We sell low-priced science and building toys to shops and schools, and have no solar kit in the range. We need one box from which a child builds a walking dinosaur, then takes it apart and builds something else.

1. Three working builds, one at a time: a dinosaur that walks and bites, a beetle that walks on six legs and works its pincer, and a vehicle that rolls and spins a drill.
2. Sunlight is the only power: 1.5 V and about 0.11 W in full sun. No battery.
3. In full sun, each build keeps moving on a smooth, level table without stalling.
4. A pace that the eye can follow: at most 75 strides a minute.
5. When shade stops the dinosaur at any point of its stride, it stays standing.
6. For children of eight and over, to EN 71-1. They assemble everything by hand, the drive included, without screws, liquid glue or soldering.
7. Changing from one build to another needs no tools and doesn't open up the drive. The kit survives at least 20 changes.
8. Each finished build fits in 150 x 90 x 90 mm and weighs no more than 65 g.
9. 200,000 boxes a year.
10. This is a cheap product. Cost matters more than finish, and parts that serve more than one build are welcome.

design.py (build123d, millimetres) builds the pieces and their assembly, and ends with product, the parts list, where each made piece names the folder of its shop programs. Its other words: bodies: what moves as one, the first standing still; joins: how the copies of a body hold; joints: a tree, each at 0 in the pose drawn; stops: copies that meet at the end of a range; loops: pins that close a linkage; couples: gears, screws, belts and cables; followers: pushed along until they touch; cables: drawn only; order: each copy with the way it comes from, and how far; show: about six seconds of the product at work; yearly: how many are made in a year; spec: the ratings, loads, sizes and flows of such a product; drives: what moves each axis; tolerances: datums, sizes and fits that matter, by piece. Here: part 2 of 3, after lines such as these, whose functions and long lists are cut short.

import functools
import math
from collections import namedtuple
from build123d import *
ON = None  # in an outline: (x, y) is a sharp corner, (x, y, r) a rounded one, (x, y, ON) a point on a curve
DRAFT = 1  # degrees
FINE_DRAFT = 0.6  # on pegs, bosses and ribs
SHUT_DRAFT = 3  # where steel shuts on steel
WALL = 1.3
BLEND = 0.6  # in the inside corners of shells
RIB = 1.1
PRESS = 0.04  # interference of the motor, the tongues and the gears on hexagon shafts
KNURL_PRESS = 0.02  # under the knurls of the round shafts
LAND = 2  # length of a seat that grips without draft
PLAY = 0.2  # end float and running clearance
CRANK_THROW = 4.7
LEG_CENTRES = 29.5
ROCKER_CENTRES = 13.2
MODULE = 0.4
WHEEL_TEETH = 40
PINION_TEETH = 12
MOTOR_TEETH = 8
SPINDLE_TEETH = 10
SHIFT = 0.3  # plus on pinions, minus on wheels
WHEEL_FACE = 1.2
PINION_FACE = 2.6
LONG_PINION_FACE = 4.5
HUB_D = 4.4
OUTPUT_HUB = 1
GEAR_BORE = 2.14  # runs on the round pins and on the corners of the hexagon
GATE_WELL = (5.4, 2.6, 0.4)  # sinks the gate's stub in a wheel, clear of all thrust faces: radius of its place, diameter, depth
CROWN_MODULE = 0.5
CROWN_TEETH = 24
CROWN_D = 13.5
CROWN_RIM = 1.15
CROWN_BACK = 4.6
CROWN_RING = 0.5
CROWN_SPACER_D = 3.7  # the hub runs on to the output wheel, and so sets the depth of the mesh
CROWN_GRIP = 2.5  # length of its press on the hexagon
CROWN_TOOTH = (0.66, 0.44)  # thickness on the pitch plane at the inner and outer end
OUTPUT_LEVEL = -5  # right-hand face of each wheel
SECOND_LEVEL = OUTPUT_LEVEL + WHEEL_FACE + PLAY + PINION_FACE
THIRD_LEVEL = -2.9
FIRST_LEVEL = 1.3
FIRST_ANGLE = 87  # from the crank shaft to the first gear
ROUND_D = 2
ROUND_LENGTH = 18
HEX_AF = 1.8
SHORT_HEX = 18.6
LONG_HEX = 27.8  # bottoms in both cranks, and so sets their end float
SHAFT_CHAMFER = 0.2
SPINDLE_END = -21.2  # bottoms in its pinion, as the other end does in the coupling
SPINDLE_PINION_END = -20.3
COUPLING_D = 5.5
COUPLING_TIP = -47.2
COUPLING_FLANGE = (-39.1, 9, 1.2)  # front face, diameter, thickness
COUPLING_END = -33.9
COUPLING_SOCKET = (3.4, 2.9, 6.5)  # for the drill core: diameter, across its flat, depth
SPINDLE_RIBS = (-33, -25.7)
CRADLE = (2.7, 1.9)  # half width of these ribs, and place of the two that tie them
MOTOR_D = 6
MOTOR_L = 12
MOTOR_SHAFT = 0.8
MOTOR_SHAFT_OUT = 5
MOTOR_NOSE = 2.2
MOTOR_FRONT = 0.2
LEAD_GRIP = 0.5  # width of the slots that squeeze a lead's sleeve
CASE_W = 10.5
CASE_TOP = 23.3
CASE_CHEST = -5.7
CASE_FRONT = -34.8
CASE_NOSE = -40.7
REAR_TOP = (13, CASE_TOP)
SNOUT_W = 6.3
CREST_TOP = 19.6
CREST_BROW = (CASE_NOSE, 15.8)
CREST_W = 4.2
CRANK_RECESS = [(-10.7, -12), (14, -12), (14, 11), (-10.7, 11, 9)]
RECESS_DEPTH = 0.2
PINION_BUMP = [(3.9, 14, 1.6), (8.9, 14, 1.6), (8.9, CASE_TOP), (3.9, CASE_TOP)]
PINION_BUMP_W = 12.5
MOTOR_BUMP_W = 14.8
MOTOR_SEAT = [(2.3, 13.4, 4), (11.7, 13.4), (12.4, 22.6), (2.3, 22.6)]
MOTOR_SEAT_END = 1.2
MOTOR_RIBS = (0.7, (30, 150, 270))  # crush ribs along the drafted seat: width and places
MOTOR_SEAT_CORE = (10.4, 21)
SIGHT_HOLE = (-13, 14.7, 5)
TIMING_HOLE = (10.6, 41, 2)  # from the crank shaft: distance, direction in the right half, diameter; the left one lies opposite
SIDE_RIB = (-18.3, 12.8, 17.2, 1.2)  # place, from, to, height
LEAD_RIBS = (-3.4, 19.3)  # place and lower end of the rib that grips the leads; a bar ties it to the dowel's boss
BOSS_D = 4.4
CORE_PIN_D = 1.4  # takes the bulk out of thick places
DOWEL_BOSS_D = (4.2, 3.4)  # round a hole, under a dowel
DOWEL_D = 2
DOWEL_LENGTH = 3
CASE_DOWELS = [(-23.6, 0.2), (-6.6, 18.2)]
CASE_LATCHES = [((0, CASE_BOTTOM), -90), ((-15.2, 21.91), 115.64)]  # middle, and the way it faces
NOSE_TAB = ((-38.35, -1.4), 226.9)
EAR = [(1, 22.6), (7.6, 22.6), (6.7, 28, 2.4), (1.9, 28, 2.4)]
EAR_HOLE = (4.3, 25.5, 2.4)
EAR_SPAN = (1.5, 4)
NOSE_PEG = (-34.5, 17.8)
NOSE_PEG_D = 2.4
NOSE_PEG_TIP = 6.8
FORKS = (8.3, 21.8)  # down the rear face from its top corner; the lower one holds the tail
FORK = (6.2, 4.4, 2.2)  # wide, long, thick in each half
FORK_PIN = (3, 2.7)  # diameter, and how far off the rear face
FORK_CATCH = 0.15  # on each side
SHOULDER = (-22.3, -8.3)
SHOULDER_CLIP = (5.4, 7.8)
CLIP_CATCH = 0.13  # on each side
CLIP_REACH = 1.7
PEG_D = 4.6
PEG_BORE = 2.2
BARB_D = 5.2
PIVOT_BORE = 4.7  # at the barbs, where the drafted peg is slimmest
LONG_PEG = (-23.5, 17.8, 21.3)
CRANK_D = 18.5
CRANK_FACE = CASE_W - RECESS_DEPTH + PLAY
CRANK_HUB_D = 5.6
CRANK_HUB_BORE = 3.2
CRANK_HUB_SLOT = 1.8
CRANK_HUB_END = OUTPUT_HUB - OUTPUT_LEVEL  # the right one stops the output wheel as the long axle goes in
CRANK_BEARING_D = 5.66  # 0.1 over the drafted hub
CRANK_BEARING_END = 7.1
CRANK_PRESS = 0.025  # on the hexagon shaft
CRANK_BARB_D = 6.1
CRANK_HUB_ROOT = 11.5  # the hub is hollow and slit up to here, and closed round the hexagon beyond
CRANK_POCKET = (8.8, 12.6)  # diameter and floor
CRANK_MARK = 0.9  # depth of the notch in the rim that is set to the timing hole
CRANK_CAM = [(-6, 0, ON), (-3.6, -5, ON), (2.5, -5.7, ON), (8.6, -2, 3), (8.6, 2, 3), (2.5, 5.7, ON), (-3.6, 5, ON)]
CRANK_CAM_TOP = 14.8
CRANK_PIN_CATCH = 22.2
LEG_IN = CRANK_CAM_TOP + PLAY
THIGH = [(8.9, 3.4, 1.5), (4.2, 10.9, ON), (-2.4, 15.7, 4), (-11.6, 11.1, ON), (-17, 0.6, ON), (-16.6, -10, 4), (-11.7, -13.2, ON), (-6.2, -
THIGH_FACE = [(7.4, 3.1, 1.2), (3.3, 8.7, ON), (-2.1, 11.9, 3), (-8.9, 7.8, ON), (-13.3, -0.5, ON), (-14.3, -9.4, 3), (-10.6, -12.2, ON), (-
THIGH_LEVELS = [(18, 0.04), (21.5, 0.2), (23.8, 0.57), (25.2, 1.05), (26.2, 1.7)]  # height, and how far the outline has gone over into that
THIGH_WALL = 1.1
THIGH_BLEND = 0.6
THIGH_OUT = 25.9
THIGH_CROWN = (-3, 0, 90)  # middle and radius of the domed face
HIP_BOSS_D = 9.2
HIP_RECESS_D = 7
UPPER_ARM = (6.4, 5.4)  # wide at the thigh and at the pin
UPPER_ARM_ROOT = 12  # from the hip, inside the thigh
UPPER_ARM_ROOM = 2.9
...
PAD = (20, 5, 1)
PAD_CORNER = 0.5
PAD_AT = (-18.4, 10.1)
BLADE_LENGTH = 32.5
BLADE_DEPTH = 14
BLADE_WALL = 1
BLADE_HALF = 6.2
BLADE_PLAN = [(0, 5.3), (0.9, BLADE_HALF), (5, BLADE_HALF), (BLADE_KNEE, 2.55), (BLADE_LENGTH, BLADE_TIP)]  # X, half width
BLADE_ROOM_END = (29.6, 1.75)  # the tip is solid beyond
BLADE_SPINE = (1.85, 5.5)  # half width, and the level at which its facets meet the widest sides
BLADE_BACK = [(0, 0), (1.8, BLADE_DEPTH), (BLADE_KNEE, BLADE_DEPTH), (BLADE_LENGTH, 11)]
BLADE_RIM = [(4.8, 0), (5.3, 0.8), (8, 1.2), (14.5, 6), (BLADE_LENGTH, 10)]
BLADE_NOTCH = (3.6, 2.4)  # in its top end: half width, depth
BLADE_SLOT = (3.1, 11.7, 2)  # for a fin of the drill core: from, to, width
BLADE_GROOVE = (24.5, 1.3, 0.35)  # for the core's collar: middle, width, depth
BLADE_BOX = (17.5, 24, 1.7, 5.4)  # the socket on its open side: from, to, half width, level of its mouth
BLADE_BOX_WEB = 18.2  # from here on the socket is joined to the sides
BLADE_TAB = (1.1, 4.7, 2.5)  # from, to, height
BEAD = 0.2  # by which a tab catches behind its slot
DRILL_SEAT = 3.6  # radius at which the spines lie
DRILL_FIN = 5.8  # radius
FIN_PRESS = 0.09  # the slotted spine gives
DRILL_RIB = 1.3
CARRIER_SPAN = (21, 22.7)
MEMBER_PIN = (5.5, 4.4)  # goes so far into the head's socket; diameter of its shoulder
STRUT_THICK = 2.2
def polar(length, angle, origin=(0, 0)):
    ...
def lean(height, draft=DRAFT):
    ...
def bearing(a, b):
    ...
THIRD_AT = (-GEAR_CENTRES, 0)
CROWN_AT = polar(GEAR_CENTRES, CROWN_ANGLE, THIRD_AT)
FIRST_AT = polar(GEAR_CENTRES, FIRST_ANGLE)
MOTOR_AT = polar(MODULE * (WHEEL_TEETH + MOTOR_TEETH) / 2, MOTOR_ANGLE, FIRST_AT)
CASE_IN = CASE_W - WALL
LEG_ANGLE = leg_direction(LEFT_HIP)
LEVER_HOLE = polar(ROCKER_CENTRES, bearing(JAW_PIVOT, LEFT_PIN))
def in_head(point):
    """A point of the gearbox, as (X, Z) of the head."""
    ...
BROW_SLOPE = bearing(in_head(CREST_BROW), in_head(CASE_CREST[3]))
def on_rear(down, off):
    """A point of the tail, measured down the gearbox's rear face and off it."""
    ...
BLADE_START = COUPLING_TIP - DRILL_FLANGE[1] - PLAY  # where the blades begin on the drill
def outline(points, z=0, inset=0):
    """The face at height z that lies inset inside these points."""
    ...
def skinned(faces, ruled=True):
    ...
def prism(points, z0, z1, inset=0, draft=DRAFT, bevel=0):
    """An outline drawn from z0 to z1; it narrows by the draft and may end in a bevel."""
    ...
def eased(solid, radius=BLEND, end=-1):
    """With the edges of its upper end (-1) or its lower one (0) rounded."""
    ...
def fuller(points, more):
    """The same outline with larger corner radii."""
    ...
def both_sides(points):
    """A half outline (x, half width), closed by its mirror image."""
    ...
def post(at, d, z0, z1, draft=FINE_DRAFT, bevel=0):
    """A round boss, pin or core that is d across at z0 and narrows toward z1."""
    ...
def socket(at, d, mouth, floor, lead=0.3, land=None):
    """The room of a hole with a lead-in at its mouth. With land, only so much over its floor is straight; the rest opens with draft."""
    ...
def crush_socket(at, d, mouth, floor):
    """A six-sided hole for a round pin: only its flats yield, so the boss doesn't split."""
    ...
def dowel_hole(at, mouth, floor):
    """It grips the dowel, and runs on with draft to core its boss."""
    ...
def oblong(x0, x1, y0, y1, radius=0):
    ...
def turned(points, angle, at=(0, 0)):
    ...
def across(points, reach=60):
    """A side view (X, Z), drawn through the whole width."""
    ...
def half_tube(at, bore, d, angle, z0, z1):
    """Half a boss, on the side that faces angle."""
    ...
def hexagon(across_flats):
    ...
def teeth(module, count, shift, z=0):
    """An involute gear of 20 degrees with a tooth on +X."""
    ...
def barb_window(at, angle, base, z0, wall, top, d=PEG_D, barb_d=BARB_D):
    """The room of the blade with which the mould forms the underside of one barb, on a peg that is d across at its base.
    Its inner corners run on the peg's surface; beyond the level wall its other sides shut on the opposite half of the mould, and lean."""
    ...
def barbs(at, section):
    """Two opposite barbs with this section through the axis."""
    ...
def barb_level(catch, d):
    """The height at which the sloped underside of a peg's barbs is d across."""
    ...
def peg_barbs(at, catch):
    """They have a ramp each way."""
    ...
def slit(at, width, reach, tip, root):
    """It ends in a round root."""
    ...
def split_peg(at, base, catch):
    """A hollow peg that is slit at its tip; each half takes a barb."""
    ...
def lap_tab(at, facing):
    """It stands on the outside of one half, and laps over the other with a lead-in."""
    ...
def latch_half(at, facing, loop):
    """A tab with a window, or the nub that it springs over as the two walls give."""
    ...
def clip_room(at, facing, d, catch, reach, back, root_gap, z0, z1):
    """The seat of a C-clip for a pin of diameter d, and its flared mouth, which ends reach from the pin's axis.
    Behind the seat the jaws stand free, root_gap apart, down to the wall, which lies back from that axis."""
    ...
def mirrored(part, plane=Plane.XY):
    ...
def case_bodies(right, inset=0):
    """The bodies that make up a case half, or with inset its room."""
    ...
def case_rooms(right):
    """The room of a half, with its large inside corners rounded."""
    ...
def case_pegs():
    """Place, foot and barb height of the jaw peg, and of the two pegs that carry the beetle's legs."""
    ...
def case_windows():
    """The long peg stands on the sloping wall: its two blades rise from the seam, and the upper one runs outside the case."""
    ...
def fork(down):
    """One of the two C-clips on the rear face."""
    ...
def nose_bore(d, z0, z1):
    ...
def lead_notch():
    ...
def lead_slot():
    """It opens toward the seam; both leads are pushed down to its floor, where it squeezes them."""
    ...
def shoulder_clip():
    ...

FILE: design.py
def case_half(right):
    """What both halves share, and the seats on which they differ."""
    spindle = CROWN_AT[1]
    with BuildPart() as half:
        add(case_bodies(right))
        add(prism(EAR, *EAR_SPAN))
        add(prism(shoulder_clip(), *SHOULDER_CLIP, draft=FINE_DRAFT) - clip_room(SHOULDER, -90, ARM_PIN_D, CLIP_CATCH, CLIP_REACH, CASE_CHEST - SHOULDER[1] + 0.2, ARM_PIN_D - 2 * CLIP_CATCH, 0, CASE_W))
        add(prism(oblong(SIDE_RIB[0] - RIB / 2, SIDE_RIB[0] + RIB / 2, *SIDE_RIB[1:3], 0.3), CASE_W - 0.3, CASE_W + SIDE_RIB[3]))
        add([fork(down) for down in FORKS])
        add(case_rooms(right), mode=Mode.SUBTRACT)
        add(prism(CRANK_RECESS, CASE_W + 1, CASE_W - RECESS_DEPTH), mode=Mode.SUBTRACT)

        # Pegs
        add(post(LONG_PEG, PEG_D + 2 * lean(CASE_W, FINE_DRAFT), 0, CASE_W))
        add(prism(oblong(LONG_PEG[0] - PEG_D / 2 - RIB, LONG_PEG[0], LONG_PEG[1] - 0.3, CREST_TOP - WALL / 2), CREST_W - WALL / 2, 0))
        add([split_peg(*peg) for peg in case_pegs()])
        add(post(NOSE_PEG, NOSE_PEG_D, CREST_W - 0.7, NOSE_PEG_TIP, 0, 0.15))

        # Spindle cradle
        add([prism(oblong(u - RIB / 2, u + RIB / 2, spindle - CRADLE[0], spindle + CRADLE[0]), CASE_IN + 0.3, 0, -0.1, FINE_DRAFT) for u in SPINDLE_RIBS])
        add([prism(oblong(*SPINDLE_RIBS, v - RIB / 2, v + RIB / 2), CASE_IN + 0.3, 2, -0.1, FINE_DRAFT) for v in (spindle - CRADLE[1], spindle + CRADLE[1])])
        add(prism(oblong(CASE_FRONT + 0.6, SPINDLE_RIBS[0], spindle - 2.4, spindle + 2.4), CASE_IN + 0.3, SNOUT_W - WALL, draft=FINE_DRAFT))
        add(nose_bore(ROUND_D + PLAY, SPINDLE_RIBS[0] - 1, SPINDLE_RIBS[1] + 1), mode=Mode.SUBTRACT)
        add(nose_bore(COUPLING_D + PLAY, CASE_NOSE - 1, CASE_NOSE + 2), mode=Mode.SUBTRACT)

        # Bosses, which end one float short of the gear that they keep
        wall = CASE_IN + 0.3
        if right:
            clear = -OUTPUT_LEVEL + 0.7
            ends = {THIRD_AT: PINION_FACE - THIRD_LEVEL + PLAY, FIRST_AT: clear, CROWN_AT: OUTPUT_HUB - OUTPUT_LEVEL + PLAY / 2}
            add(half_tube(FIRST_AT, ROUND_D + 0.3, BOSS_D - 0.1, FIRST_ANGLE, clear, PINION_FACE - FIRST_LEVEL + PLAY))
        else:
            clear = SECOND_LEVEL + WHEEL_FACE + 2 * PLAY
            ends = {THIRD_AT: clear, FIRST_AT: FIRST_LEVEL + WHEEL_FACE + PLAY, CROWN_AT: CROWN_BACK + CROWN_RING + PLAY}
            add(half_tube(THIRD_AT, ROUND_D + 0.2, BOSS_D - 0.1, 180, clear, THIRD_LEVEL + WHEEL_FACE + PLAY))
            add(half_tube((0, 0), CRANK_BARB_D + 0.8, CRANK_BARB_D + 3, FIRST_ANGLE + 180, CRANK_BEARING_END, SECOND_LEVEL + WHEEL_FACE + PLAY))
        add([post(at, BOSS_D, wall, end) for at, end in ends.items()])
        add(post((0, 0), CRANK_BARB_D + 3.2, wall, CRANK_BEARING_END))
        add(post(SIGHT_HOLE, SIGHT_HOLE[2] + 1.9, wall, CASE_IN - 1))
        add([post(at, DOWEL_BOSS_D[not right], wall, 0) for at in CASE_DOWELS])
        add(prism(oblong(CASE_DOWELS[1][0] - RIB / 2, CASE_DOWELS[1][0] + RIB / 2, CASE_DOWELS[1][1], CASE_TOP - 1), wall, CASE_IN - 2))
        pin_bore, pin_floor = (ROUND_D - KNURL_PRESS, ROUND_LENGTH / 2) if right else (ROUND_D + 0.1, ROUND_LENGTH / 2 + PLAY)
        add([socket(at, pin_bore, ends[at], pin_floor, 0.2, LAND * right) for at in (THIRD_AT, FIRST_AT)], mode=Mode.SUBTRACT)
        add(socket(CROWN_AT, GEAR_BORE + 0.02, ends[CROWN_AT], SHORT_HEX / 2 + PLAY, land=0), mode=Mode.SUBTRACT)
        add(socket((0, 0), CRANK_BEARING_D, CASE_W - RECESS_DEPTH, CRANK_BEARING_END - 0.01, 0.2), mode=Mode.SUBTRACT)
        timing_hole = (*polar(TIMING_HOLE[0] * (1 if right else -1), TIMING_HOLE[1]), TIMING_HOLE[2])
        add([post(hole, hole[2], CASE_IN - 2, CASE_W + 1, 0) for hole in (SIGHT_HOLE, timing_hole)], mode=Mode.SUBTRACT)

        # Lead guide under the top wall
        rib_u, rib_end = LEAD_RIBS
        add(prism(oblong(rib_u - RIB / 2, rib_u + RIB / 2, rib_end, CASE_TOP - 0.6), wall, 0, -0.05, FINE_DRAFT))
        add(prism(oblong(CASE_DOWELS[1][0], rib_u, rib_end + 0.2, rib_end + 0.2 + RIB), wall, CASE_IN - 3))

        if right:
            # Motor seat, with a channel for the leads behind and above the can
            floor = MOTOR_L - MOTOR_FRONT
            add(prism(MOTOR_SEAT, wall, MOTOR_SEAT_END, draft=FINE_DRAFT))
            add(socket(MOTOR_AT, MOTOR_D - PRESS, MOTOR_SEAT_END, floor, land=LAND), mode=Mode.SUBTRACT)
            crush_rib = oblong(MOTOR_D / 2 - PRESS, MOTOR_D / 2 + 0.4, -MOTOR_RIBS[0] / 2, MOTOR_RIBS[0] / 2)
            add([prism(turned(crush_rib, angle, MOTOR_AT), floor, MOTOR_SEAT_END + 0.4, draft=0, bevel=0.2) for angle in MOTOR_RIBS[1]])
            add(post(MOTOR_SEAT_CORE, CORE_PIN_D + 0.3, MOTOR_SEAT_END, CASE_IN - 1), mode=Mode.SUBTRACT)
            add(prism(oblong(MOTOR_AT[0] - 1.3, MOTOR_AT[0] + 1.3, MOTOR_AT[1] - 1.5, CASE_TOP - WALL + 0.05), 0, MOTOR_BUMP_W - 1), mode=Mode.SUBTRACT)
            add(prism(oblong(1, MOTOR_AT[0], CASE_TOP - WALL - 1.4, CASE_TOP - WALL + 0.05), 0, CASE_IN - 2), mode=Mode.SUBTRACT)
            add(lead_slot(), mode=Mode.SUBTRACT)
            add([dowel_hole(at, 0, CASE_IN) for at in CASE_DOWELS], mode=Mode.SUBTRACT)
            add(lap_tab(*NOSE_TAB))
        else:
            add([post(at, DOWEL_D, 0, -DOWEL_LENGTH, 0, 0.3) for at in CASE_DOWELS])

            # A stepped rib keeps the motor in its seat and the pinion on the motor
            u, v = MOTOR_AT
            over_pinion, rear = MOTOR_FRONT + MOTOR_SHAFT_OUT + 3 * PLAY, REAR_TOP[0] - WALL
            bump_in = (PINION_BUMP[0][0] + WALL - 0.2, PINION_BUMP[1][0] - WALL + 0.2)
            steps = [(*bump_in, PINION_BUMP_W - 1, over_pinion), (u, rear, wall, over_pinion), (u + MOTOR_D / 2 - 0.6, rear, wall, MOTOR_FRONT + PLAY)]
            add([prism(oblong(u0, u1, v - RIB / 2, v + RIB / 2), top, end, -0.05, FINE_DRAFT) for u0, u1, top, end in steps])
        add([latch_half(*latch, loop=right) for latch in CASE_LATCHES])

        # Openings
        add(post(LONG_PEG, CORE_PIN_D, 0, CASE_IN), mode=Mode.SUBTRACT)
        add(case_windows(), mode=Mode.SUBTRACT)
        add([barb for at, _, catch in case_pegs() for barb in peg_barbs(at, catch)])
        add(lead_notch(), mode=Mode.SUBTRACT)
        add(post(EAR_HOLE, EAR_HOLE[2], 0, CASE_W, 0), mode=Mode.SUBTRACT)
    return half.part


def make_case_left():
    return case_half(right=False)


def make_case_right():
    return mirrored(case_half(right=True))


def hub_windows():
    return [barb_window((0, 0), angle, CRANK_POCKET[1], CRANK_CAM_TOP, CRANK_POCKET[1] + 0.3, CRANK_BEARING_END - PLAY, CRANK_HUB_D, CRANK_BARB_D) for angle in (0, 180)]


def pin_windows():
    return [barb_window((CRANK_THROW, 0), angle, CRANK_CAM_TOP, CRANK_FACE, CRANK_CAM_TOP - 0.3, barb_level(CRANK_PIN_CATCH, BARB_D)) for angle in (0, 180)]


def make_crank():
    """Its hollow, slit hub snaps through the wall once and for good; the blind hexagon behind the slit takes the torque, and its floor stops the shaft."""
    pin, rim = (CRANK_THROW, 0), CRANK_D / 2
    catch, back = CRANK_BEARING_END - PLAY, CRANK_HUB_D / 2 - 0.7
    with BuildPart() as crank:
        add(post((0, 0), CRANK_D, CRANK_FACE, CRANK_FACE + WALL, DRAFT, 0.3))
        add(prism([(rim - CRANK_MARK / 2, 0), (rim + 1, -CRANK_MARK - 1), (rim + 1, CRANK_MARK + 1)], CRANK_FACE, CRANK_FACE + WALL, draft=0), mode=Mode.SUBTRACT)
        add(prism(CRANK_CAM, CRANK_FACE + WALL, CRANK_CAM_TOP, bevel=0.4))
        add(post((0, 0), CRANK_POCKET[0], CRANK_FACE, CRANK_POCKET[1], DRAFT), mode=Mode.SUBTRACT)
        add(post((0, 0), CRANK_HUB_D, CRANK_POCKET[1], CRANK_HUB_END, bevel=0.3))
        add(barbs((0, 0), [(back, catch), (CRANK_BARB_D / 2, catch), (CRANK_BARB_D / 2, catch - 0.2), (CRANK_HUB_D / 2 - 0.1, CRANK_HUB_END), (back, CRANK_HUB_END)]))
        add(post((0, 0), CRANK_HUB_BORE, CRANK_HUB_END, CRANK_HUB_ROOT, bevel=0.3), mode=Mode.SUBTRACT)
        add(slit((0, 0), CRANK_HUB_SLOT, CRANK_HUB_D / 2 + 0.5, CRANK_HUB_END, CRANK_HUB_ROOT), mode=Mode.SUBTRACT)
        add(split_peg(pin, CRANK_CAM_TOP, CRANK_PIN_CATCH))
        add(post(pin, PEG_BORE, CRANK_FACE, CRANK_POCKET[1], DRAFT), mode=Mode.SUBTRACT)
        add(pin_windows() + hub_windows(), mode=Mode.SUBTRACT)
        add(peg_barbs(pin, CRANK_PIN_CATCH))
        add(prism(hexagon(HEX_AF - CRANK_PRESS), CRANK_HUB_END, LONG_HEX / 2, draft=0), mode=Mode.SUBTRACT)
        add(socket((0, 0), HEX_AF - 0.3, CRANK_HUB_ROOT, CRANK_HUB_ROOT + 1, 0.4), mode=Mode.SUBTRACT)
    return crank.part


def gate_well():
    radius, d, depth = GATE_WELL
    return post((radius, 0), d, WHEEL_FACE, WHEEL_FACE - depth, 20)


def make_compound_gear():
    with BuildPart() as gear:
        extrude(teeth(MODULE, WHEEL_TEETH, -SHIFT), amount=WHEEL_FACE)
        extrude(teeth(MODULE, PINION_TEETH, SHIFT), amount=-PINION_FACE)
        add(socket((0, 0), GEAR_BORE, WHEEL_FACE, -PINION_FACE), mode=Mode.SUBTRACT)
        add(gate_well(), mode=Mode.SUBTRACT)
    return gear.part


def make_output_wheel():
    with BuildPart() as wheel:
        extrude(teeth(MODULE, WHEEL_TEETH, -SHIFT), amount=WHEEL_FACE)
        add(post((0, 0), HUB_D, 0, -OUTPUT_HUB, bevel=0.2))
        extrude(outline(hexagon(HEX_AF - PRESS), -OUTPUT_HUB), amount=OUTPUT_HUB + WHEEL_FACE, dir=(0, 0, 1), mode=Mode.SUBTRACT)
        add(socket((0, 0), HEX_AF - 0.3, WHEEL_FACE, 0, 0.4), mode=Mode.SUBTRACT)
        add(gate_well(), mode=Mode.SUBTRACT)
    return wheel.part


def make_motor_pinion():
    """It stands on the table while the motor is pushed in, which leaves the shaft flush with its end."""
    with BuildPart() as pinion:
        extrude(teeth(MODULE, MOTOR_TEETH, SHIFT), amount=LONG_PINION_FACE)
        add(crush_socket((0, 0), MOTOR_SHAFT, 0, LONG_PINION_FACE), mode=Mode.SUBTRACT)
    return pinion.part


def make_spindle_pinion():
    with BuildPart() as pinion:
        extrude(teeth(CROWN_MODULE, SPINDLE_TEETH, SHIFT), amount=LONG_PINION_FACE)
        add(socket((0, 0), ROUND_D - KNURL_PRESS, 0, LONG_PINION_FACE + SPINDLE_END - SPINDLE_PINION_END), mode=Mode.SUBTRACT)
    return pinion.part


def make_crown_gear():
    """Its origin lies in the plane of the spindle. Its teeth have flat flanks"""
    pitch = CROWN_MODULE * (SPINDLE_TEETH / 2 + SHIFT)
    tip, root = pitch - 0.9 * CROWN_MODULE, pitch + 1.3 * CROWN_MODULE
    top, end = CROWN_BACK + CROWN_RING, OUTPUT_LEVEL + WHEEL_FACE
    ends = []
    for radius, thick in zip((CROWN_D / 2 - CROWN_RIM, CROWN_D / 2 - 0.05), CROWN_TOOTH):
        low, high = thick / 2 - lean(pitch - tip, 20), thick / 2 + lean(root - pitch, 20)
        ends.append(Plane.YZ * outline([(-low, tip), (low, tip), (high, root), (-high, root)], radius))
    with BuildPart() as crown:
        add(post((0, 0), CROWN_D + 0.1, CROWN_BACK, root))
        add(post((0, 0), HUB_D + 0.6, CROWN_BACK, top, DRAFT))
        add(post((0, 0), HUB_D, root, 0, bevel=0.2))
        add(post((0, 0), CROWN_SPACER_D, 0, end, bevel=0.15))
        with PolarLocations(0, CROWN_TEETH):
            add(skinned(ends))
        bore = [(HEX_AF + 0.16, end), (HEX_AF + 0.02, top - CROWN_GRIP - 0.3), (HEX_AF - PRESS, top - CROWN_GRIP), (HEX_AF - PRESS, top)]
        add(skinned([outline(hexagon(across_flats), z) for across_flats, z in bore]), mode=Mode.SUBTRACT)
        add(socket((0, 0), HEX_AF, end, end + 1, 0.35), mode=Mode.SUBTRACT)
    return crown.part


def plug_body(grow, depth):
    """The room of the coupling's socket, or with grow the plug that is pressed into it."""
    bore, flat, _ = COUPLING_SOCKET
    return post((0, 0), bore + grow, COUPLING_TIP, COUPLING_TIP + depth, bevel=0.3 * bool(grow)) & prism(oblong(-bore, flat - bore / 2 + grow / 2, -bore, bore), COUPLING_TIP, COUPLING_TIP + depth)


def make_drill_coupling():
    """Z is measured along the gearbox."""
    front, flange_d, flange_t = COUPLING_FLANGE
    with BuildPart() as coupling:
        add(post((0, 0), flange_d, front, front + flange_t, DRAFT))
        add(post((0, 0), COUPLING_D, front, COUPLING_TIP, bevel=0.3))
        add(post((0, 0), HUB_D, front + flange_t, COUPLING_END, bevel=0.2))
        add(socket((0, 0), ROUND_D - KNURL_PRESS, COUPLING_END, SPINDLE_END - ROUND_LENGTH), mode=Mode.SUBTRACT)
        add(plug_body(0, COUPLING_SOCKET[2]), mode=Mode.SUBTRACT)
    return coupling.part


def make_round_shaft():
    with BuildPart() as shaft:
        Cylinder(ROUND_D / 2, ROUND_LENGTH)
        chamfer(shaft.edges().filter_by(GeomType.CIRCLE), SHAFT_CHAMFER)
    return shaft.part


def hexagon_shaft(length):
    """Drawn hexagon wire."""
    with BuildPart() as shaft:
        Cylinder(HEX_AF / math.sqrt(3) + 0.01, length)
        chamfer(shaft.edges().filter_by(GeomType.CIRCLE), SHAFT_CHAMFER)
        with BuildSketch():
            RegularPolygon(HEX_AF / 2, 6, major_radius=False)
        extrude(amount=length / 2, both=True, mode=Mode.INTERSECT)
    return shaft.part


def make_short_shaft():
    return hexagon_shaft(SHORT_HEX)


def make_long_shaft():
    return hexagon_shaft(LONG_HEX)


def make_motor():
    with BuildPart() as can:
        Cylinder(MOTOR_D / 2, MOTOR_L, align=(Align.CENTER, Align.CENTER, Align.MAX))
        fillet(can.edges().group_by(Axis.Z)[-1], 0.4)
        Cylinder(MOTOR_NOSE / 2, 0.6)
        with Locations((0, 0, -MOTOR_L)):
            Cylinder(MOTOR_D / 2 - 0.5, 0.8, mode=Mode.SUBTRACT)  # the brush cap lies inside the rolled rim
        with Locations((0, 0, 0.3)):
            Hole(MOTOR_SHAFT / 2 + 0.03, MOTOR_L - 1.5)
    return can.part


def make_motor_shaft():
    with BuildPart() as shaft:
        with Locations((0, 0, MOTOR_SHAFT_OUT)):
            Cylinder(MOTOR_SHAFT / 2, MOTOR_SHAFT_OUT + MOTOR_L - 3, align=(Align.CENTER, Align.CENTER, Align.MAX))
        chamfer(shaft.edges().group_by(Axis.Z)[-1], 0.1)
    return shaft.part


# ---------------------------------------------------------------- legs

def thigh_body(inset=0):
    """Upright sides, a rounded shoulder and a domed face."""
    def between(share):
        return [(a[0] + (b[0] - a[0]) * share, a[1] + (b[1] - a[1]) * share, a[2] and a[2] + (b[2] - a[2]) * share) for a, b in zip(THIGH, THIGH_FACE)]

    levels = [(LEG_IN - inset, 0), *[(z - inset * min(share, 0.5), share) for z, share in THIGH_LEVELS]]
    sides = skinned([outline(between(share), z, inset + lean(z - LEG_IN)) for z, share in levels], ruled=False)
    x, y, radius = THIGH_CROWN
    return sides & Pos(x, y, THIGH_OUT - radius) * Rot(90, 0, 0) * Solid.make_sphere(radius - inset, angle1=-90, angle2=90)


def knee_notch(inset=0):
    """The step in the thigh's edge over the shin."""
    return prism(KNEE_NOTCH, THIGH_OUT + 1, LEG_IN - 2 if inset else SHIN_OUT - KNEE_DEPTH - 0.1, -inset - 0.1)


def upper_arm():
    start, end = UPPER_ARM_ROOT, LEG_CENTRES + UPPER_ARM[1] / 2
    return turned([(start, -UPPER_ARM[0] / 2), (end, -UPPER_ARM[1] / 2, 2.6), (end, UPPER_ARM[1] / 2, 2.6), (start, UPPER_ARM[0] / 2)], LEG_ANGLE)


def upper_arm_room():
    return turned(oblong(UPPER_ARM_ROOT, LEG_CENTRES - ROCKER_BOSS_D / 2 - 1.6, -UPPER_ARM_ROOM / 2, UPPER_ARM_ROOM / 2, 1.3), LEG_ANGLE)

@functools.cache
def make_leg_left():
    start, toe, toe_out = TOE_TAPER
    pin = polar(LEG_CENTRES, LEG_ANGLE)
    with BuildPart() as shin:
        add(prism(SHIN, LEG_IN, SHIN_OUT))
        add(across([(start, SHIN_OUT), (toe, toe_out), (toe, THIGH_OUT), (start, THIGH_OUT)]), mode=Mode.SUBTRACT)
        add(prism(ANKLE_PAD, SHIN_OUT - 0.1, SHIN_OUT + 0.5, draft=30))
        middle, way, length, height = ANKLE_RIB
        add(prism(turned(oblong(-length / 2, length / 2, -RIB / 2, RIB / 2), way, middle), SHIN_OUT + 0.4, SHIN_OUT + 0.5 + height, draft=3))
        add(prism(TOE, LEG_IN, LEG_IN - TOE_IN, draft=15))
        add(prism(KNEE_SEAM, SHIN_OUT + 1, SHIN_OUT - KNEE_DEPTH), mode=Mode.SUBTRACT)
    with BuildPart() as leg:
        add(thigh_body())
        fillet(leg.faces().sort_by(Axis.Z)[-1].edges(), THIGH_BLEND)
        add(shin.part)
        add(knee_notch(), mode=Mode.SUBTRACT)
        add(prism(upper_arm(), LEG_IN, UPPER_ARM_OUT, bevel=0.3))
        add(thigh_body(THIGH_WALL) - knee_notch(RIB) - post((0, 0), HIP_BOSS_D, THIGH_OUT, LEG_IN - 2), mode=Mode.SUBTRACT)
        add([prism(SHIN_ROOM, LEG_IN, SHIN_OUT - WALL), prism(upper_arm_room(), LEG_IN, UPPER_ARM_OUT - WALL)], mode=Mode.SUBTRACT)
        add(post(pin, ROCKER_BOSS_D + 0.9, UPPER_ARM_OUT + 0.1, ROCKER_SEAT, DRAFT), mode=Mode.SUBTRACT)
        add(post(pin, ROCKER_PIN_D, ROCKER_SEAT, LEVER_PLATE[1] + 0.3, bevel=0.3))
        add([prism(oblong(x - FOOT_TOOTH[0] / 2, x + FOOT_TOOTH[0] / 2, FOOT_BOTTOM - FOOT_TOOTH[1], FOOT_BOTTOM + 0.7, 0.4), LEG_IN, LEG_IN + FOOT_TOOTH[2], draft=0) for x in FOOT_TEETH])
        bead = [(FOOT_BOTTOM - FOOT_TOOTH[1] + up, LEG_IN + FOOT_TOOTH[2] + out) for up, out in FOOT_BEAD]
        extrude(Plane.YZ * outline(bead, FOOT_TEETH[0] - 0.1), amount=FOOT_TOOTH[0] / 2 - 0.1, dir=(1, 0, 0))
        add(socket((0, 0), PIVOT_BORE, LEG_IN, CRANK_PIN_CATCH, 0.5, 0), mode=Mode.SUBTRACT)
        add(post((0, 0), HIP_RECESS_D, THIGH_OUT + 1, CRANK_PIN_CATCH - PLAY, DRAFT), mode=Mode.SUBTRACT)
    return leg.part


def make_leg_right():
    return mirrored(make_leg_left())


def sole_bars():
    return [SOLE_FRONT, SOLE_FRONT + SOLE_LENGTH - BAR[0]]


def finger_plan():
    """From and to along the sole, and the side that faces the foot's front tooth."""
    return SOLE_FRONT + WALL, FOOT_TEETH[0] + FOOT_TOOTH[0] / 2, -LEG_IN - FOOT_TOOTH[2]


def sole_pockets():
    """Rail, finger and bars are hollow from below."""
    root, tip, side = finger_plan()
    thick, clear, gap = SOLE_FINGER
    rail = prism(oblong(FOOT_TEETH[-1] + 2.4, SOLE_FRONT + SOLE_LENGTH - WALL, WALL - SOLE_OUT, -RAIL_IN - WALL, 0.5), 0, SOLE_H - RIB)
    under_finger = prism(oblong(root, tip + gap, side - thick - gap, side + gap), 0, clear, draft=0)
    return [rail, under_finger, *[prism(oblong(x, x + BAR[0], -LEG_IN + 0.3, SOLE_WIDTH - SOLE_OUT), 0, BAR[1] - RIB, RIB, bevel=0.8) for x in sole_bars()]]


@functools.cache
def make_sole_left():
    """It lies on z = 0, with its bars toward +Y."""
    front, rear, pad_end = SOLE_FRONT, SOLE_FRONT + SOLE_LENGTH, FOOT_TEETH[-1] + 2.4
    rail = [(front + WALL, -SOLE_OUT), (rear - WALL, -SOLE_OUT), (rear, WALL - SOLE_OUT), (rear, -RAIL_PAD_IN), (rear - 7, -RAIL_PAD_IN), (rear - 9, -RAIL_IN),
            (pad_end + 2, -RAIL_IN), (pad_end, -RAIL_PAD_IN), (front, -RAIL_PAD_IN), (front, WALL - SOLE_OUT)]
    grip = (FOOT_TOOTH[0] - PRESS) / 2
    slots = [oblong(x - grip, x + grip, -LEG_IN - FOOT_TOOTH[2] + PRESS / 2, -LEG_IN - PRESS / 2) for x in FOOT_TEETH]
    root, tip, side = finger_plan()
    thick, clear, gap = SOLE_FINGER
    round_finger = [(root, side + gap), (tip + gap, side + gap), (tip + gap, side - thick - gap), (root, side - thick - gap), (root, side - thick), (tip, side - thick), (tip, side), (root, side)]
    with BuildPart() as sole:
        add(prism(rail, 0, SOLE_H, bevel=0.4))
        add([prism(oblong(x, x + BAR[0], -RAIL_IN - 2, SOLE_WIDTH - SOLE_OUT), 0, BAR[1], bevel=BAR[2]) for x in sole_bars()])
        add(sole_pockets(), mode=Mode.SUBTRACT)
        add([prism(slot, 0, SOLE_H, draft=0) for slot in slots], mode=Mode.SUBTRACT)
        add([prism(slot, SOLE_H - 0.3, SOLE_H, draft=-45) for slot in slots], mode=Mode.SUBTRACT)
        add(prism(round_finger, clear, SOLE_H, draft=0), mode=Mode.SUBTRACT)
    return sole.part


def make_sole_right():
    return mirrored(make_sole_left(), Plane.XZ)


# ---------------------------------------------------------------- jaw and link

def jaw_body(inset=0, more=0):
    """The side view, cut to the plan view, whose front leans back toward the chin."""
    plans = []
    for y in (JAW_BOTTOM - 1, JAW_TOP + 9):
        back = CHIN_LEAN * (JAW_TOP - y) / (JAW_TOP - JAW_BOTTOM)
        plans.append(Plane.XZ * outline([(p[0] + back * (p[0] < CHIN_BACK), *p[1:]) for p in JAW_PLAN], -y, inset))
    return prism(fuller(JAW_SIDE, more), 0, JAW_OUT + 1, inset - lean(JAW_IN, FINE_DRAFT), FINE_DRAFT) & skinned(plans)


def lever_cuts():
    """What steps the lever out over the leg: from the outside, and from the inside."""
    (x0, y0), (x1, y1) = LEVER_STEP
    line = lambda shift: [(x0 + shift - (x1 - x0), y0 - (y1 - y0)), (x1 + shift + (x1 - x0), y1 + (y1 - y0))]
    outer = skinned([outline([*line(shift), (-5, 12), (-5, -7.5)], z) for z, shift in ((LEVER_ROOT, 0), (LEVER_PLATE[1] + 1, 1.1))])
    inner = skinned([outline([*line(shift), (20, 12), (20, -7.5)], z) for z, shift in ((JAW_IN - 1, 1.9), (LEVER_PLATE[0], 2.3))])
    return outer, inner


def chin_pockets(right):
    """The right chin is cored through its tongue; the left one has the socket for it."""
    seat = CHIN_TONGUE + 0.3
    if right:
        return [prism(CHIN_SOCKET, -CHIN_TONGUE, seat, RIB, FINE_DRAFT), prism(CHIN_SOCKET, seat, JAW_OUT, RIB + 0.1, FINE_DRAFT) & jaw_body(JAW_WALL)]
    return [prism(CHIN_SOCKET, 0, seat, draft=0), prism(CHIN_SOCKET, seat, JAW_OUT, 0.05, FINE_DRAFT) & jaw_body(JAW_WALL)]


def jaw_room():
    """The hollow of a cheek, rounded where the flanges meet its side."""
    room = (jaw_body(JAW_WALL, BLEND + 0.5) & prism(oblong(CHIN_BACK + 0.1, 9, -9, 12), 5, JAW_OUT)).solid()
    return room.fillet(JAW_WALL / 2, sharp(room, [e for e in room.edges() if e.bounding_box().min.Z > 14 and e.center().X > CHIN_BACK + 0.5]))


def jaw_half(right):
    hub_d = LINK_HUB_D + 0.4 + 2 * RIB if right else JAW_RING[0]
    with BuildPart() as jaw:
        add(jaw_body())
        soft = [e for e in jaw.edges() if e.center().Z > 1 and e.bounding_box().max.Z > 14 and (e.bounding_box().min.Z > 14 or e.center().X < CHIN_BACK)]
        fillet(sharp(jaw.part, soft), HEAD_EDGE)
        add(across(MOUTH), mode=Mode.SUBTRACT)
        add(jaw_room() - post((0, 0), hub_d, JAW_OUT, 5) - post(JAW_SOCKET, JAW_SOCKET[2] + 2.6, JAW_OUT, 5), mode=Mode.SUBTRACT)
        add(post(JAW_SOCKET, JAW_SOCKET[2], 10, JAW_OUT - 2.2), mode=Mode.SUBTRACT)
        if right:
            add(prism(CHIN_SOCKET, 0, -CHIN_TONGUE, -PRESS / 2, 0, 0.3))
            fork = (LINK_HUB_D + 0.3) / 2
            add(post((0, 0), 2 * fork, JAW_IN, JAW_OUT + 1, -FINE_DRAFT), mode=Mode.SUBTRACT)
            add(prism(oblong(0.3, 9, -9, fork - 0.5), JAW_IN, JAW_OUT + 1, draft=-FINE_DRAFT), mode=Mode.SUBTRACT)
        else:
            x, y, r = *LEVER_HOLE, LEVER_END_D / 2
            lever = prism([(2.2, -2), (x + r + 0.1, y - r + 0.5, r - 0.2), (x + r + 0.1, y + r, r - 0.2), (2.2, y + r)], JAW_IN, LEVER_PLATE[1], bevel=0.25)
            add(lever.cut(*lever_cuts()))
            add(post((0, 0), hub_d, JAW_IN, JAW_RING[1], bevel=0.3))
            add(socket((0, 0), PIVOT_BORE, JAW_IN, JAW_RING[1], 0.5, 0), mode=Mode.SUBTRACT)
            add(post(LEVER_HOLE, ROCKER_BOSS_D, LEVER_PLATE[0] + 0.3, ROCKER_SEAT + PLAY))
            add(socket(LEVER_HOLE, ROCKER_BORE, ROCKER_SEAT + PLAY, LEVER_PLATE[1] + 0.1, 0.2), mode=Mode.SUBTRACT)
        add(chin_pockets(right), mode=Mode.SUBTRACT)
    return jaw.part


def sharp(part, edges):
    """Those of the edges at which the faces meet at an angle."""
    def folded(edge):
        a, b = (face.normal_at(edge @ 0.5) for face in part.faces() if any(edge.is_same(e) for e in face.edges()))
        return a.get_angle(b) > 10
    return [edge for edge in edges if folded(edge)]


def make_jaw_left():
    return jaw_half(right=False)


def make_jaw_right():
    return mirrored(jaw_half(right=True))


def make_leg_link():
    """The right leg's rocker."""
    big, small, plate = LINK_HUB_D / 2 + 0.5, LEVER_END_D / 2, LEVER_PLATE[0]
    with BuildPart() as link:
        add(prism([(-big, -big - 0.3, big - 0.4), (ROCKER_CENTRES + small, -small, small - 0.4), (ROCKER_CENTRES + small, small, small - 0.4), (-big, big + 0.3, big - 0.4)], plate, LEVER_PLATE[1], bevel=0.25))
        add(prism(LINK_WEB[0], LEVER_PLATE[1], LEVER_PLATE[1] - LINK_WEB[1], draft=10), mode=Mode.SUBTRACT)
        add(post((0, 0), LINK_HUB_D + 0.8, plate, JAW_OUT + PLAY))
        add(post((0, 0), LINK_HUB_D, plate, JAW_IN, bevel=0.3))
        add(socket((0, 0), PIVOT_BORE, JAW_IN, JAW_RING[1], 0.35, 0), mode=Mode.SUBTRACT)
        add(post((0, 0), BARB_D + 0.3, LEVER_PLATE[1], JAW_RING[1]), mode=Mode.SUBTRACT)
        add(post((ROCKER_CENTRES, 0), ROCKER_BOSS_D - 0.1, plate, ROCKER_SEAT + PLAY))
        add(socket((ROCKER_CENTRES, 0), ROCKER_BORE, ROCKER_SEAT + PLAY, LEVER_PLATE[1] + 0.1, 0.2), mode=Mode.SUBTRACT)
    return mirrored(link.part)


# ---------------------------------------------------------------- arms

def make_arm_left():
    inner, lug, outer = ARM_SPAN
    neck = SHOULDER_CLIP[0] - PLAY
    with BuildPart() as arm:
        add(prism(FOREARM, inner + 0.4, outer, draft=0, bevel=0.3))
        add(prism(ARM_LUG, inner, lug, draft=0))
        add(post((0, 0), ARM_PIN_D, inner, neck, 0))
        add(post((0, 0), ARM_FLANGE[0], neck, neck - ARM_FLANGE[1], 0, 0.2))
    return arm.part


def make_arm_right():
    return mirrored(make_arm_left())


# ---------------------------------------------------------------- tail

def tail_loft(count, inset, base):
    """Through so many of the sections, from the level base outward. Its edges are crisp outside and rounded inside."""
    sections = []
    for top, bottom, crease, upper, middle, lower in TAIL_SECTIONS[:count]:
        depth = math.dist(top, bottom)
        edge = TAIL_EDGE + 1.3 * inset
        points = [(0, base - inset), (depth, base - inset), (depth - lean(lower, 2), lower, edge), (depth * crease, middle, TAIL_CREASE + 2 * inset), (lean(upper, 2), upper, edge)]
        along = Vector(bottom) - Vector(top)
        sections.append(Plane(Vector(top), along, along.cross(Vector(0, 0, 1))) * outline(points, 0, inset))
    return skinned(sections, ruled=False)


@functools.cache
def tail_body(inset=0):
    """The left half, before its root is cut to the gearbox."""
    return tail_loft(len(TAIL_SECTIONS), inset, -inset)


@functools.cache
def tail_room(share=1):
    """What lies inside that share of the wall; it stops short of the tip."""
    return tail_loft(len(TAIL_SECTIONS) - 1, TAIL_WALL * share, -WALL)


def tail_root(inset=0):
    """What is cut from the tail's front: the gearbox's rear face, the round notch and the gap over it."""
    down, off, radius, _ = TAIL_NOTCH
    face = [on_rear(*p) for p in ((-9, -9), (-9, TAIL_LOBE), (down, TAIL_LOBE), (down, TAIL_HEEL[0]), (TAIL_HEEL[1], 0.02), (40, 0.02), (40, -9))]
    notch = [on_rear(down - radius, -2), (*on_rear(down - radius, off + radius), radius - 0.1), (*on_rear(down + radius, off + radius), radius - 0.1), on_rear(down + radius, -2)]
    return [prism(points, -3, PAST_TAIL, -inset + lean(3), -DRAFT) for points in (face, notch)]


def tail_bevel(inset=0):
    """The countersink round the notch."""
    down, off, radius, bevel = TAIL_NOTCH
    side = TAIL_SECTIONS[1][4]
    return post(on_rear(down, off), 2 * (radius + bevel + 1 + inset * math.sqrt(2)), side + 1, side - bevel - 0.8 - inset, 45)


def tail_pin():
    """The cross pin on which the gearbox's lower fork snaps, and draws the tail's root against the rear face."""
    pin_d, off = FORK_PIN
    return post(on_rear(FORKS[1], off), pin_d, 0, PAST_TAIL, -FINE_DRAFT)


def tail_web():
    """It ties that pin to the nearest dowel's boss"""
    pin, boss = on_rear(FORKS[1], FORK_PIN[1]), TAIL_DOWELS[0]
    return prism(turned(oblong(0, math.dist(pin, boss), -WALL, WALL), bearing(pin, boss), pin), PAST_TAIL, FORK[2] + 0.4, draft=FINE_DRAFT)


def horn_boss():
    return post(HORN_SEAT, HORN_BOSS_D, PAST_TAIL, CREST_W + PLAY)


def dowel_gap(at):
    """How far a dowel's boss stands back from the seam."""
    return STRUT_THICK / 2 + PLAY if at == STRUT_PIVOT else 0


def tail_openings():
    """The mouth for the gearbox's upper fork or its crest, the slot that runs on from it, the window in the back,
    and the stepped room in which the lower fork springs open."""
    def box(d0, d1, n0, n1):
        return [on_rear(*corner) for corner in oblong(d0, d1, n0, n1)]

    (down, lip, wide), (narrow_from, narrow_to, narrow) = TAIL_MOUTH, TAIL_SLOT
    half, above = FORK[0] / 2 + FORK_CATCH + 0.3, -8
    funnel = skinned([outline(box(above + 1, 2.5, lip - 1, end), z, lean(z, SHUT_DRAFT)) for end, z in ((narrow_from, 0), (narrow_from, narrow), (lip - 0.1, wide - 0.4))])
    at_fork = [prism(box(FORKS[1] - half, FORKS[1] + half, -1, FORK[1] + PLAY), 0, FORK[2] + 0.1, draft=SHUT_DRAFT), prism(box(*TAIL_RELIEF[:2], -1.2, FORK_PIN[1]), 0, TAIL_RELIEF[2], draft=SHUT_DRAFT)]
    return [prism(box(above, down, 1, lip), 0, wide, draft=SHUT_DRAFT) - horn_boss(), funnel - horn_boss(), prism(box(above, 2, lip, narrow_to), 0, narrow - 0.1, draft=SHUT_DRAFT),
            prism(oblong(*TAIL_WINDOW[:2], -13.5, -8), 0, TAIL_WINDOW[2], draft=SHUT_DRAFT), *[room - tail_pin() for room in at_fork]]


def tail_tip_room():
    return prism(TAIL_TIP_ROOM[0], 0, TAIL_TIP_ROOM[1], draft=3)


def tail_half(right):
    seam = [*TAIL_SEAM, *[(x + SEAM[0], y - SEAM[0] / 2) for x, y in TAIL_SEAM[::-1]]]
    with BuildPart() as tail:
        add(tail_body())
        add(tail_root(), mode=Mode.SUBTRACT)
        add(tail_bevel(), mode=Mode.SUBTRACT)
        add(prism(seam, -1, PAST_TAIL, draft=-FINE_DRAFT) - tail_body(SEAM[1]), mode=Mode.SUBTRACT)

        # The room, less what stands in it
        keep = [*tail_root(WALL), tail_bevel(WALL)]
        keep += [*[post(at, DOWEL_BOSS_D[0], PAST_TAIL, dowel_gap(at)) for at in TAIL_DOWELS], horn_boss(), tail_pin(), tail_web()]
        add(tail_room().cut(*keep), mode=Mode.SUBTRACT)
        add([*tail_openings(), tail_tip_room()], mode=Mode.SUBTRACT)

        if right:
            add([post(at, DOWEL_D, dowel_gap(at), -dowel_gap(at) - DOWEL_LENGTH, 0, 0.3) for at in TAIL_DOWELS])
        else:
            add([dowel_hole(at, dowel_gap(at), TAIL_VENT_FLOOR - WALL) for at in TAIL_DOWELS], mode=Mode.SUBTRACT)
        add(crush_socket(HORN_SEAT, NOSE_PEG_D, CREST_W + PLAY, TAIL_VENT_FLOOR), mode=Mode.SUBTRACT)
        add([post(at, TAIL_VENT_D, TAIL_VENT_FLOOR, PAST_TAIL, -FINE_DRAFT) for at in TAIL_VENTS], mode=Mode.SUBTRACT)
    return tail.part


def make_tail_left():
    return tail_half(right=False)


def make_tail_right():
    return mirrored(tail_half(right=True))


# ---------------------------------------------------------------- head

@functools.cache
def head_body(inset=0):
    """The walls, lofted through plan views, with the two slopes that run up to the panel."""
    plans = []
    for z, rear, rear_corner, cheek, widest, front_corner, front in HEAD_PLANS:
        side = [(*rear_corner, 1.8), (*cheek, ON), (*widest, 12), (*front_corner, 1.8)]
        plans.append(outline([(rear, 0, ON), *side, (front, 0, ON), *[(x, -y, r) for x, y, r in side[::-1]]], z, inset))
    high, low = SLOPE_HEIGHTS
    slopes = []
    for x, upper, lower in HEAD_SLOPES:
        spread = (lower - upper) / (high - low)
        top, bottom = upper - 2 * spread, lower + 10 * spread
        slopes.append(Plane.YZ * outline([(-bottom, low - 10 - inset), (bottom, low - 10 - inset), (top, high + 2 + inset), (-top, high + 2 + inset)], x, inset))
    return skinned(plans, ruled=False) & skinned(slopes, ruled=False)


def head_windows():
    return [prism(oblong(x0, x1, -half, half, 0.6), DECK_BOTTOM, 1, draft=-DRAFT) for x0, x1, half in WINDOWS]


def brow_rooms():
    near, far = BROW_ROOM_SPAN
    return [eased(prism(oblong(x0, x1, side * near, side * far, 0.5), DECK_BOTTOM, top), HEAD_BLEND - 0.1) for x0, x1, top in BROW_ROOMS for side in (-1, 1)]


def hook_seats():
    """The room of each nose peg in its hook. Its floor slopes as the crest's brow does, and a blade of the mould forms it through the rear window."""
    x, z = in_head(NOSE_PEG)
    inner, _, reach, _ = HEAD_HOOK
    r, top = NOSE_PEG_D / 2 + 0.02, DECK_TOP
    floor = lambda dx: z + lean(1, BROW_SLOPE) * dx - r / math.cos(math.radians(BROW_SLOPE))
    section = [(x - reach - 1, floor(-reach - 1)), (x + r - lean(z - floor(r), SHUT_DRAFT), floor(r), r - 0.3), (x + r + lean(top - z, SHUT_DRAFT), top), (x - reach - 1, top)]
    return [across(section) & prism(oblong(x - reach, x + 9, side * (inner - 0.1), side * NOSE_PEG_TIP), z - 1.5 * r, top, draft=-SHUT_DRAFT) for side in (-1, 1)]


def head_ear(side):
    """A stiff hook that reaches under the nose peg from behind, a thin tongue whose barb clicks in ahead of the peg's tip, and the clip for a lead."""
    x, z = in_head(NOSE_PEG)
    inner, outer, reach, thick = HEAD_HOOK
    near, far, blade, below = HEAD_TONGUE
    depth, on, off = HEAD_BARB
    r, tip, deck, rear = NOSE_PEG_D / 2, NOSE_PEG_TIP + HEAD_PLAY, DECK_BOTTOM + 0.3, HEAD_PLANS[1][1] - HEAD_WALL
    rise = depth + HEAD_PLAY + lean(z - deck, FINE_DRAFT)
    crest = x - near - rise / lean(1, off)
    barb = [(x - near, tip), (crest, tip - rise), (crest - 0.2, tip - rise), (crest - 0.2 - rise / lean(1, on), tip)]
    clip_front, clip_top, clip_end = LEAD_CLIP
    jaw = WINDOWS[-1][2] - LEAD_GRIP
    finger = [(clip_front, jaw - 0.35), (clip_front + 0.5, jaw), (WINDOWS[-1][1], jaw), (WINDOWS[-1][1], jaw + 1), (rear, jaw + 1), (rear, jaw - 1), (clip_front, jaw - 1, 0.3)]
    low, past = HEAD_GUSSET
    ribs = [oblong(x + r, rear, WINDOWS[-1][2], outer), oblong(x + 0.5, x + 0.7 + RIB, outer - 0.5, PAST_HEAD),
            oblong(HEAD_RIB, x + r, past, past + RIB), oblong(HEAD_RIB - RIB / 2 - 0.1, HEAD_RIB + RIB / 2 + 0.1, inner, PAST_HEAD)]
    mirror = lambda points: [(p[0], side * p[1], *p[2:]) for p in points]
    with BuildPart() as ear:
        add(prism(mirror(oblong(x - reach, x + r + thick, inner, outer)), deck, z - r - thick, draft=FINE_DRAFT))
        add([prism(mirror(rib), deck, low, -0.03, FINE_DRAFT) & head_body(HEAD_WALL / 2) for rib in ribs])
        add(hook_seats(), mode=Mode.SUBTRACT)
        add(prism(mirror([*barb, (x - far, tip), (x - far, tip + blade + 0.1), (x - near, tip + blade + 0.1)]), deck, z - below, draft=FINE_DRAFT))
        add(prism(mirror(finger), clip_top, clip_end, draft=0))
    return ear.part


def make_head_shell():
    """It hangs on the two nose pegs, between a cross rib that rests on the crest's brow and a stop on its back. Pushed rearward, it unclicks and lifts off."""
    socket_x, socket_y, socket_d, socket_end = HEAD_SOCKET
    deck = DECK_BOTTOM + 0.3
    with BuildPart() as inside:
        # Cross rib, whose middle rests on the gearbox's nose, and the ribs that tie the sockets to the walls
        add(prism(oblong(HEAD_RIB - RIB / 2, HEAD_RIB + RIB / 2, -HEAD_HOOK[1], HEAD_HOOK[1]), deck, in_head(CREST_BROW)[1] + 0.12, -0.13, FINE_DRAFT))
        for side in (-1, 1):
            add(prism(oblong(socket_x - RIB / 2, socket_x + RIB / 2, side * socket_y, side * PAST_HEAD), deck, socket_end + 4))
            add(post((socket_x, side * socket_y), socket_d + 2 * HEAD_WALL + 0.1, deck, socket_end))
            add(socket((socket_x, side * socket_y), socket_d, socket_end, socket_end + MEMBER_PIN[0] + PLAY, 0.2, LAND), mode=Mode.SUBTRACT)
            add(post((socket_x, side * socket_y), socket_d - 0.2, socket_end, DECK_BOTTOM), mode=Mode.SUBTRACT)
            add(prism(oblong(socket_x - BALL_FORK[1] / 2, socket_x + BALL_FORK[1] / 2, side * BALL_FORK[0], side * (BALL_FORK[0] + WALL), 0.3), deck, BALL_FORK[2]))
            level, pip_d, pip_h = FORK_PIP
            cheek = BALL_FORK[0] + lean(level - deck)
            add(Pos(socket_x, 0, level) * Rot(-90 * side, 0, 0) * post((0, 0), pip_d, cheek + 0.3, cheek - pip_h, 0, pip_h))
    with BuildPart() as head:
        add(head_body())
        add(across(HEAD_BROW), mode=Mode.SUBTRACT)
        fillet(sharp(head.part, [e for e in head.edges() if e.bounding_box().min.Z > -1.5]), HEAD_EDGE)

        # Eyes, cheek seams and the facet on the snout
        add(across(EYE) - head_body(EYE_DEPTH) - Solid.make_box(60, 32, 20, Plane((-50, -16, -10))), mode=Mode.SUBTRACT)
        add(across([(CHEEK_SEAM - 0.5, EYE[2][1] - 0.7), (CHEEK_SEAM + 0.6, EYE[2][1] - 0.7), (CHEEK_SEAM + 0.2, -17), (CHEEK_SEAM - 0.4, -17)]) - head_body(EYE_DEPTH), mode=Mode.SUBTRACT)
        add(across(SNOUT_FACET), mode=Mode.SUBTRACT)

        add(across(HEAD_RIM), mode=Mode.SUBTRACT)
        room = head_body(HEAD_WALL) & Solid.make_box(70, 50, 20, Plane((-60, -25, DECK_BOTTOM - 20)))
        add(eased(room.solid(), HEAD_BLEND) - inside.part, mode=Mode.SUBTRACT)

        # The panel's recess, with the well between its ledges
        half, front, rear = RECESS[1][1], WINDOWS[0][0] - 0.7, PAD_AT[0] + PAD[0] / 2 + 0.7
        add(eased(prism(RECESS, DECK_TOP, 4, draft=-DRAFT), HEAD_BLEND, 0), mode=Mode.SUBTRACT)
        add(eased(prism(oblong(front, rear, -half, half, 0.8), DECK_WELL, 0, draft=0), HEAD_BLEND, 0), mode=Mode.SUBTRACT)
        add(head_windows() + brow_rooms() + hook_seats(), mode=Mode.SUBTRACT)

        add([head_ear(side) for side in (-1, 1)])
        stop_x, stop_z = in_head((HEAD_STOP[0], CREST_TOP))
        add(prism(oblong(stop_x, HEAD_STOP[1], -RIB / 2, RIB / 2), deck, stop_z + 0.08, -0.07, FINE_DRAFT))
    return head.part


def make_foam_pad():
    with BuildPart() as pad:
        with BuildSketch():
            RectangleRounded(PAD[0], PAD[1], PAD_CORNER)
        extrude(amount=PAD[2])
    return pad.part


def make_panel_board():
    with BuildPart() as board:
        with BuildSketch():
            RectangleRounded(*PANEL, 0.3)
        extrude(amount=PANEL_BOARD)
    return board.part


def cell_grid():
    """The silver fingers of the three cells, and the bar that joins each cell's fingers at the rear."""
    with BuildSketch() as grid:
        with GridLocations(0, CELL[2], 1, CELLS):
            with GridLocations(0, CELL[1] / FINGERS, 1, FINGERS):
                Rectangle(CELL[0], FINGER[0])
            with Locations((CELL[0] / 2, 0)):
                Rectangle(0.8, CELL[1] - 0.6)
    return grid.sketch


def make_panel_cells():
    """Three silicon strips in series under a cushion of epoxy, drawn as one body"""
    with BuildPart() as cells:
        with BuildSketch():
            RectangleRounded(*PANEL, 0.3)
        extrude(amount=0.3)
        sections = [outline(oblong(-PANEL[0] / 2, PANEL[0] / 2, -PANEL[1] / 2, PANEL[1] / 2, 0.3 + 1.8 * edge), 0.3 + (PANEL_RESIN - 0.3) * rise, edge) for edge, rise in ((0, 0), (0.6, 0.65), (1.8, 1))]
        add(skinned(sections, ruled=False))
        extrude(Pos(0, 0, PANEL_RESIN) * cell_grid(), amount=-FINGER[1], mode=Mode.SUBTRACT)
    return cells.part


def make_panel_conductors():
    """The grids on the cells, and the two solder pads under the board."""
    x, y, d = SOLDER_PADS
    with BuildPart() as conductors:
        extrude(Pos(0, 0, PANEL_BOARD + PANEL_RESIN) * cell_grid(), amount=-FINGER[1])
        add([post((x, side * y), d, 0, -SOLDER_HEIGHT, bevel=0.45) for side in (-1, 1)])
    return conductors.part

# ---------------------------------------------------------------- blade and drill

def blade_body(inset=0):
    """A wedge in plan and from the side, with two facets that run up to its spine."""
    spine, shoulder = BLADE_SPINE
    plan = [*BLADE_PLAN[:-1], BLADE_ROOM_END] if inset else BLADE_PLAN
    foot = spine + (BLADE_HALF - spine) * (BLADE_DEPTH + 4) / (BLADE_DEPTH - shoulder)
    facets = Plane.YZ * outline([(-foot, -4), (foot, -4), (spine, BLADE_DEPTH), (-spine, BLADE_DEPTH)], -1, inset)
    back = Plane.XZ * outline([(0, -4), *BLADE_BACK, (BLADE_LENGTH, -4)], -10, inset)
    return prism(both_sides(plan), -inset, BLADE_DEPTH + 1, inset) & Solid.extrude(facets, (BLADE_LENGTH + 2, 0, 0)) & Solid.extrude(back, (0, -20, 0))


def below_rim():
    (x0, z0), (x1, z1) = BLADE_RIM[-2:]
    return across([(-30, 0), *BLADE_RIM[:-1], (x1 + 1, z1 + (z1 - z0) / (x1 - x0)), (70, z1), (70, -30), (-30, -30)])


def blade_notch():
    return prism(oblong(-2, 3, -BLADE_NOTCH[0], BLADE_NOTCH[0]), 0, BLADE_NOTCH[1], draft=15)


def blade_tab(side):
    """It is pressed into a carrier's slot, and its bead catches behind."""
    start, end, height = BLADE_TAB
    plate, inner = CARRIER_SPAN[0] - CARRIER_SPAN[1], BLADE_HALF - BLADE_WALL
    section = [(inner, 0), (BLADE_HALF, 0), (BLADE_HALF, plate), (BLADE_HALF + BEAD, plate - BEAD), (BLADE_HALF + BEAD, plate - 2 * BEAD), (BLADE_HALF - BEAD, -height), (inner, -height)]
    return Solid.extrude(Plane.YZ * outline([(side * y, z) for y, z in section], start), (end - start, 0, 0))


def make_leg_blade():
    """Its two tabs go into a carrier of the beetle; in the drill, its slot goes over a fin of the core."""
    box_from, box_to, box_half, mouth = BLADE_BOX
    groove_at, groove_w, groove_depth = BLADE_GROOVE
    box = oblong(box_from, box_to, -box_half, box_half, 0.6)
    with BuildPart() as blade:
        add(blade_body())
        add([below_rim(), blade_notch()], mode=Mode.SUBTRACT)
        add(blade_body(BLADE_WALL) - prism(oblong(BLADE_BOX_WEB, box_to, -BLADE_HALF, BLADE_HALF), BLADE_DEPTH, 0, -0.2), mode=Mode.SUBTRACT)
        add(prism(box, BLADE_DEPTH - 0.5, mouth, -0.1, FINE_DRAFT))
        add(prism(box, mouth, BLADE_DEPTH - WALL, BLADE_WALL, FINE_DRAFT), mode=Mode.SUBTRACT)
        add([blade_tab(side) for side in (-1, 1)])
        add(prism(oblong(*BLADE_SLOT[:2], -BLADE_SLOT[2] / 2, BLADE_SLOT[2] / 2), BLADE_DEPTH - 2, BLADE_DEPTH + 1, draft=0), mode=Mode.SUBTRACT)
        add(prism(oblong(groove_at - groove_w / 2, groove_at + groove_w / 2, -BLADE_HALF, BLADE_HALF), BLADE_DEPTH, BLADE_DEPTH - groove_depth, draft=5), mode=Mode.SUBTRACT)
    return blade.part


def drill_fin():
    """It stands along +Y. A blade's slot is pressed over it."""
    start, end, width = BLADE_SLOT
    half = (width + FIN_PRESS) / 2
    section = [(0, half + lean(DRILL_SEAT, FINE_DRAFT)), (DRILL_SEAT, half), (DRILL_FIN - 0.5, half), (DRILL_FIN, half - 0.3)]
    return Solid.extrude(outline(turned(both_sides(section), 90), BLADE_START - start - 0.05), (0, 0, start - end + 0.1))


def drill_star(place, rib, flute):
    half = min(DRILL_RIB / 2, flute / 2)
    return outline([p for k in range(4) for p in turned([(rib, -half), (rib, half), polar(flute, 45)], 90 * k)], place)
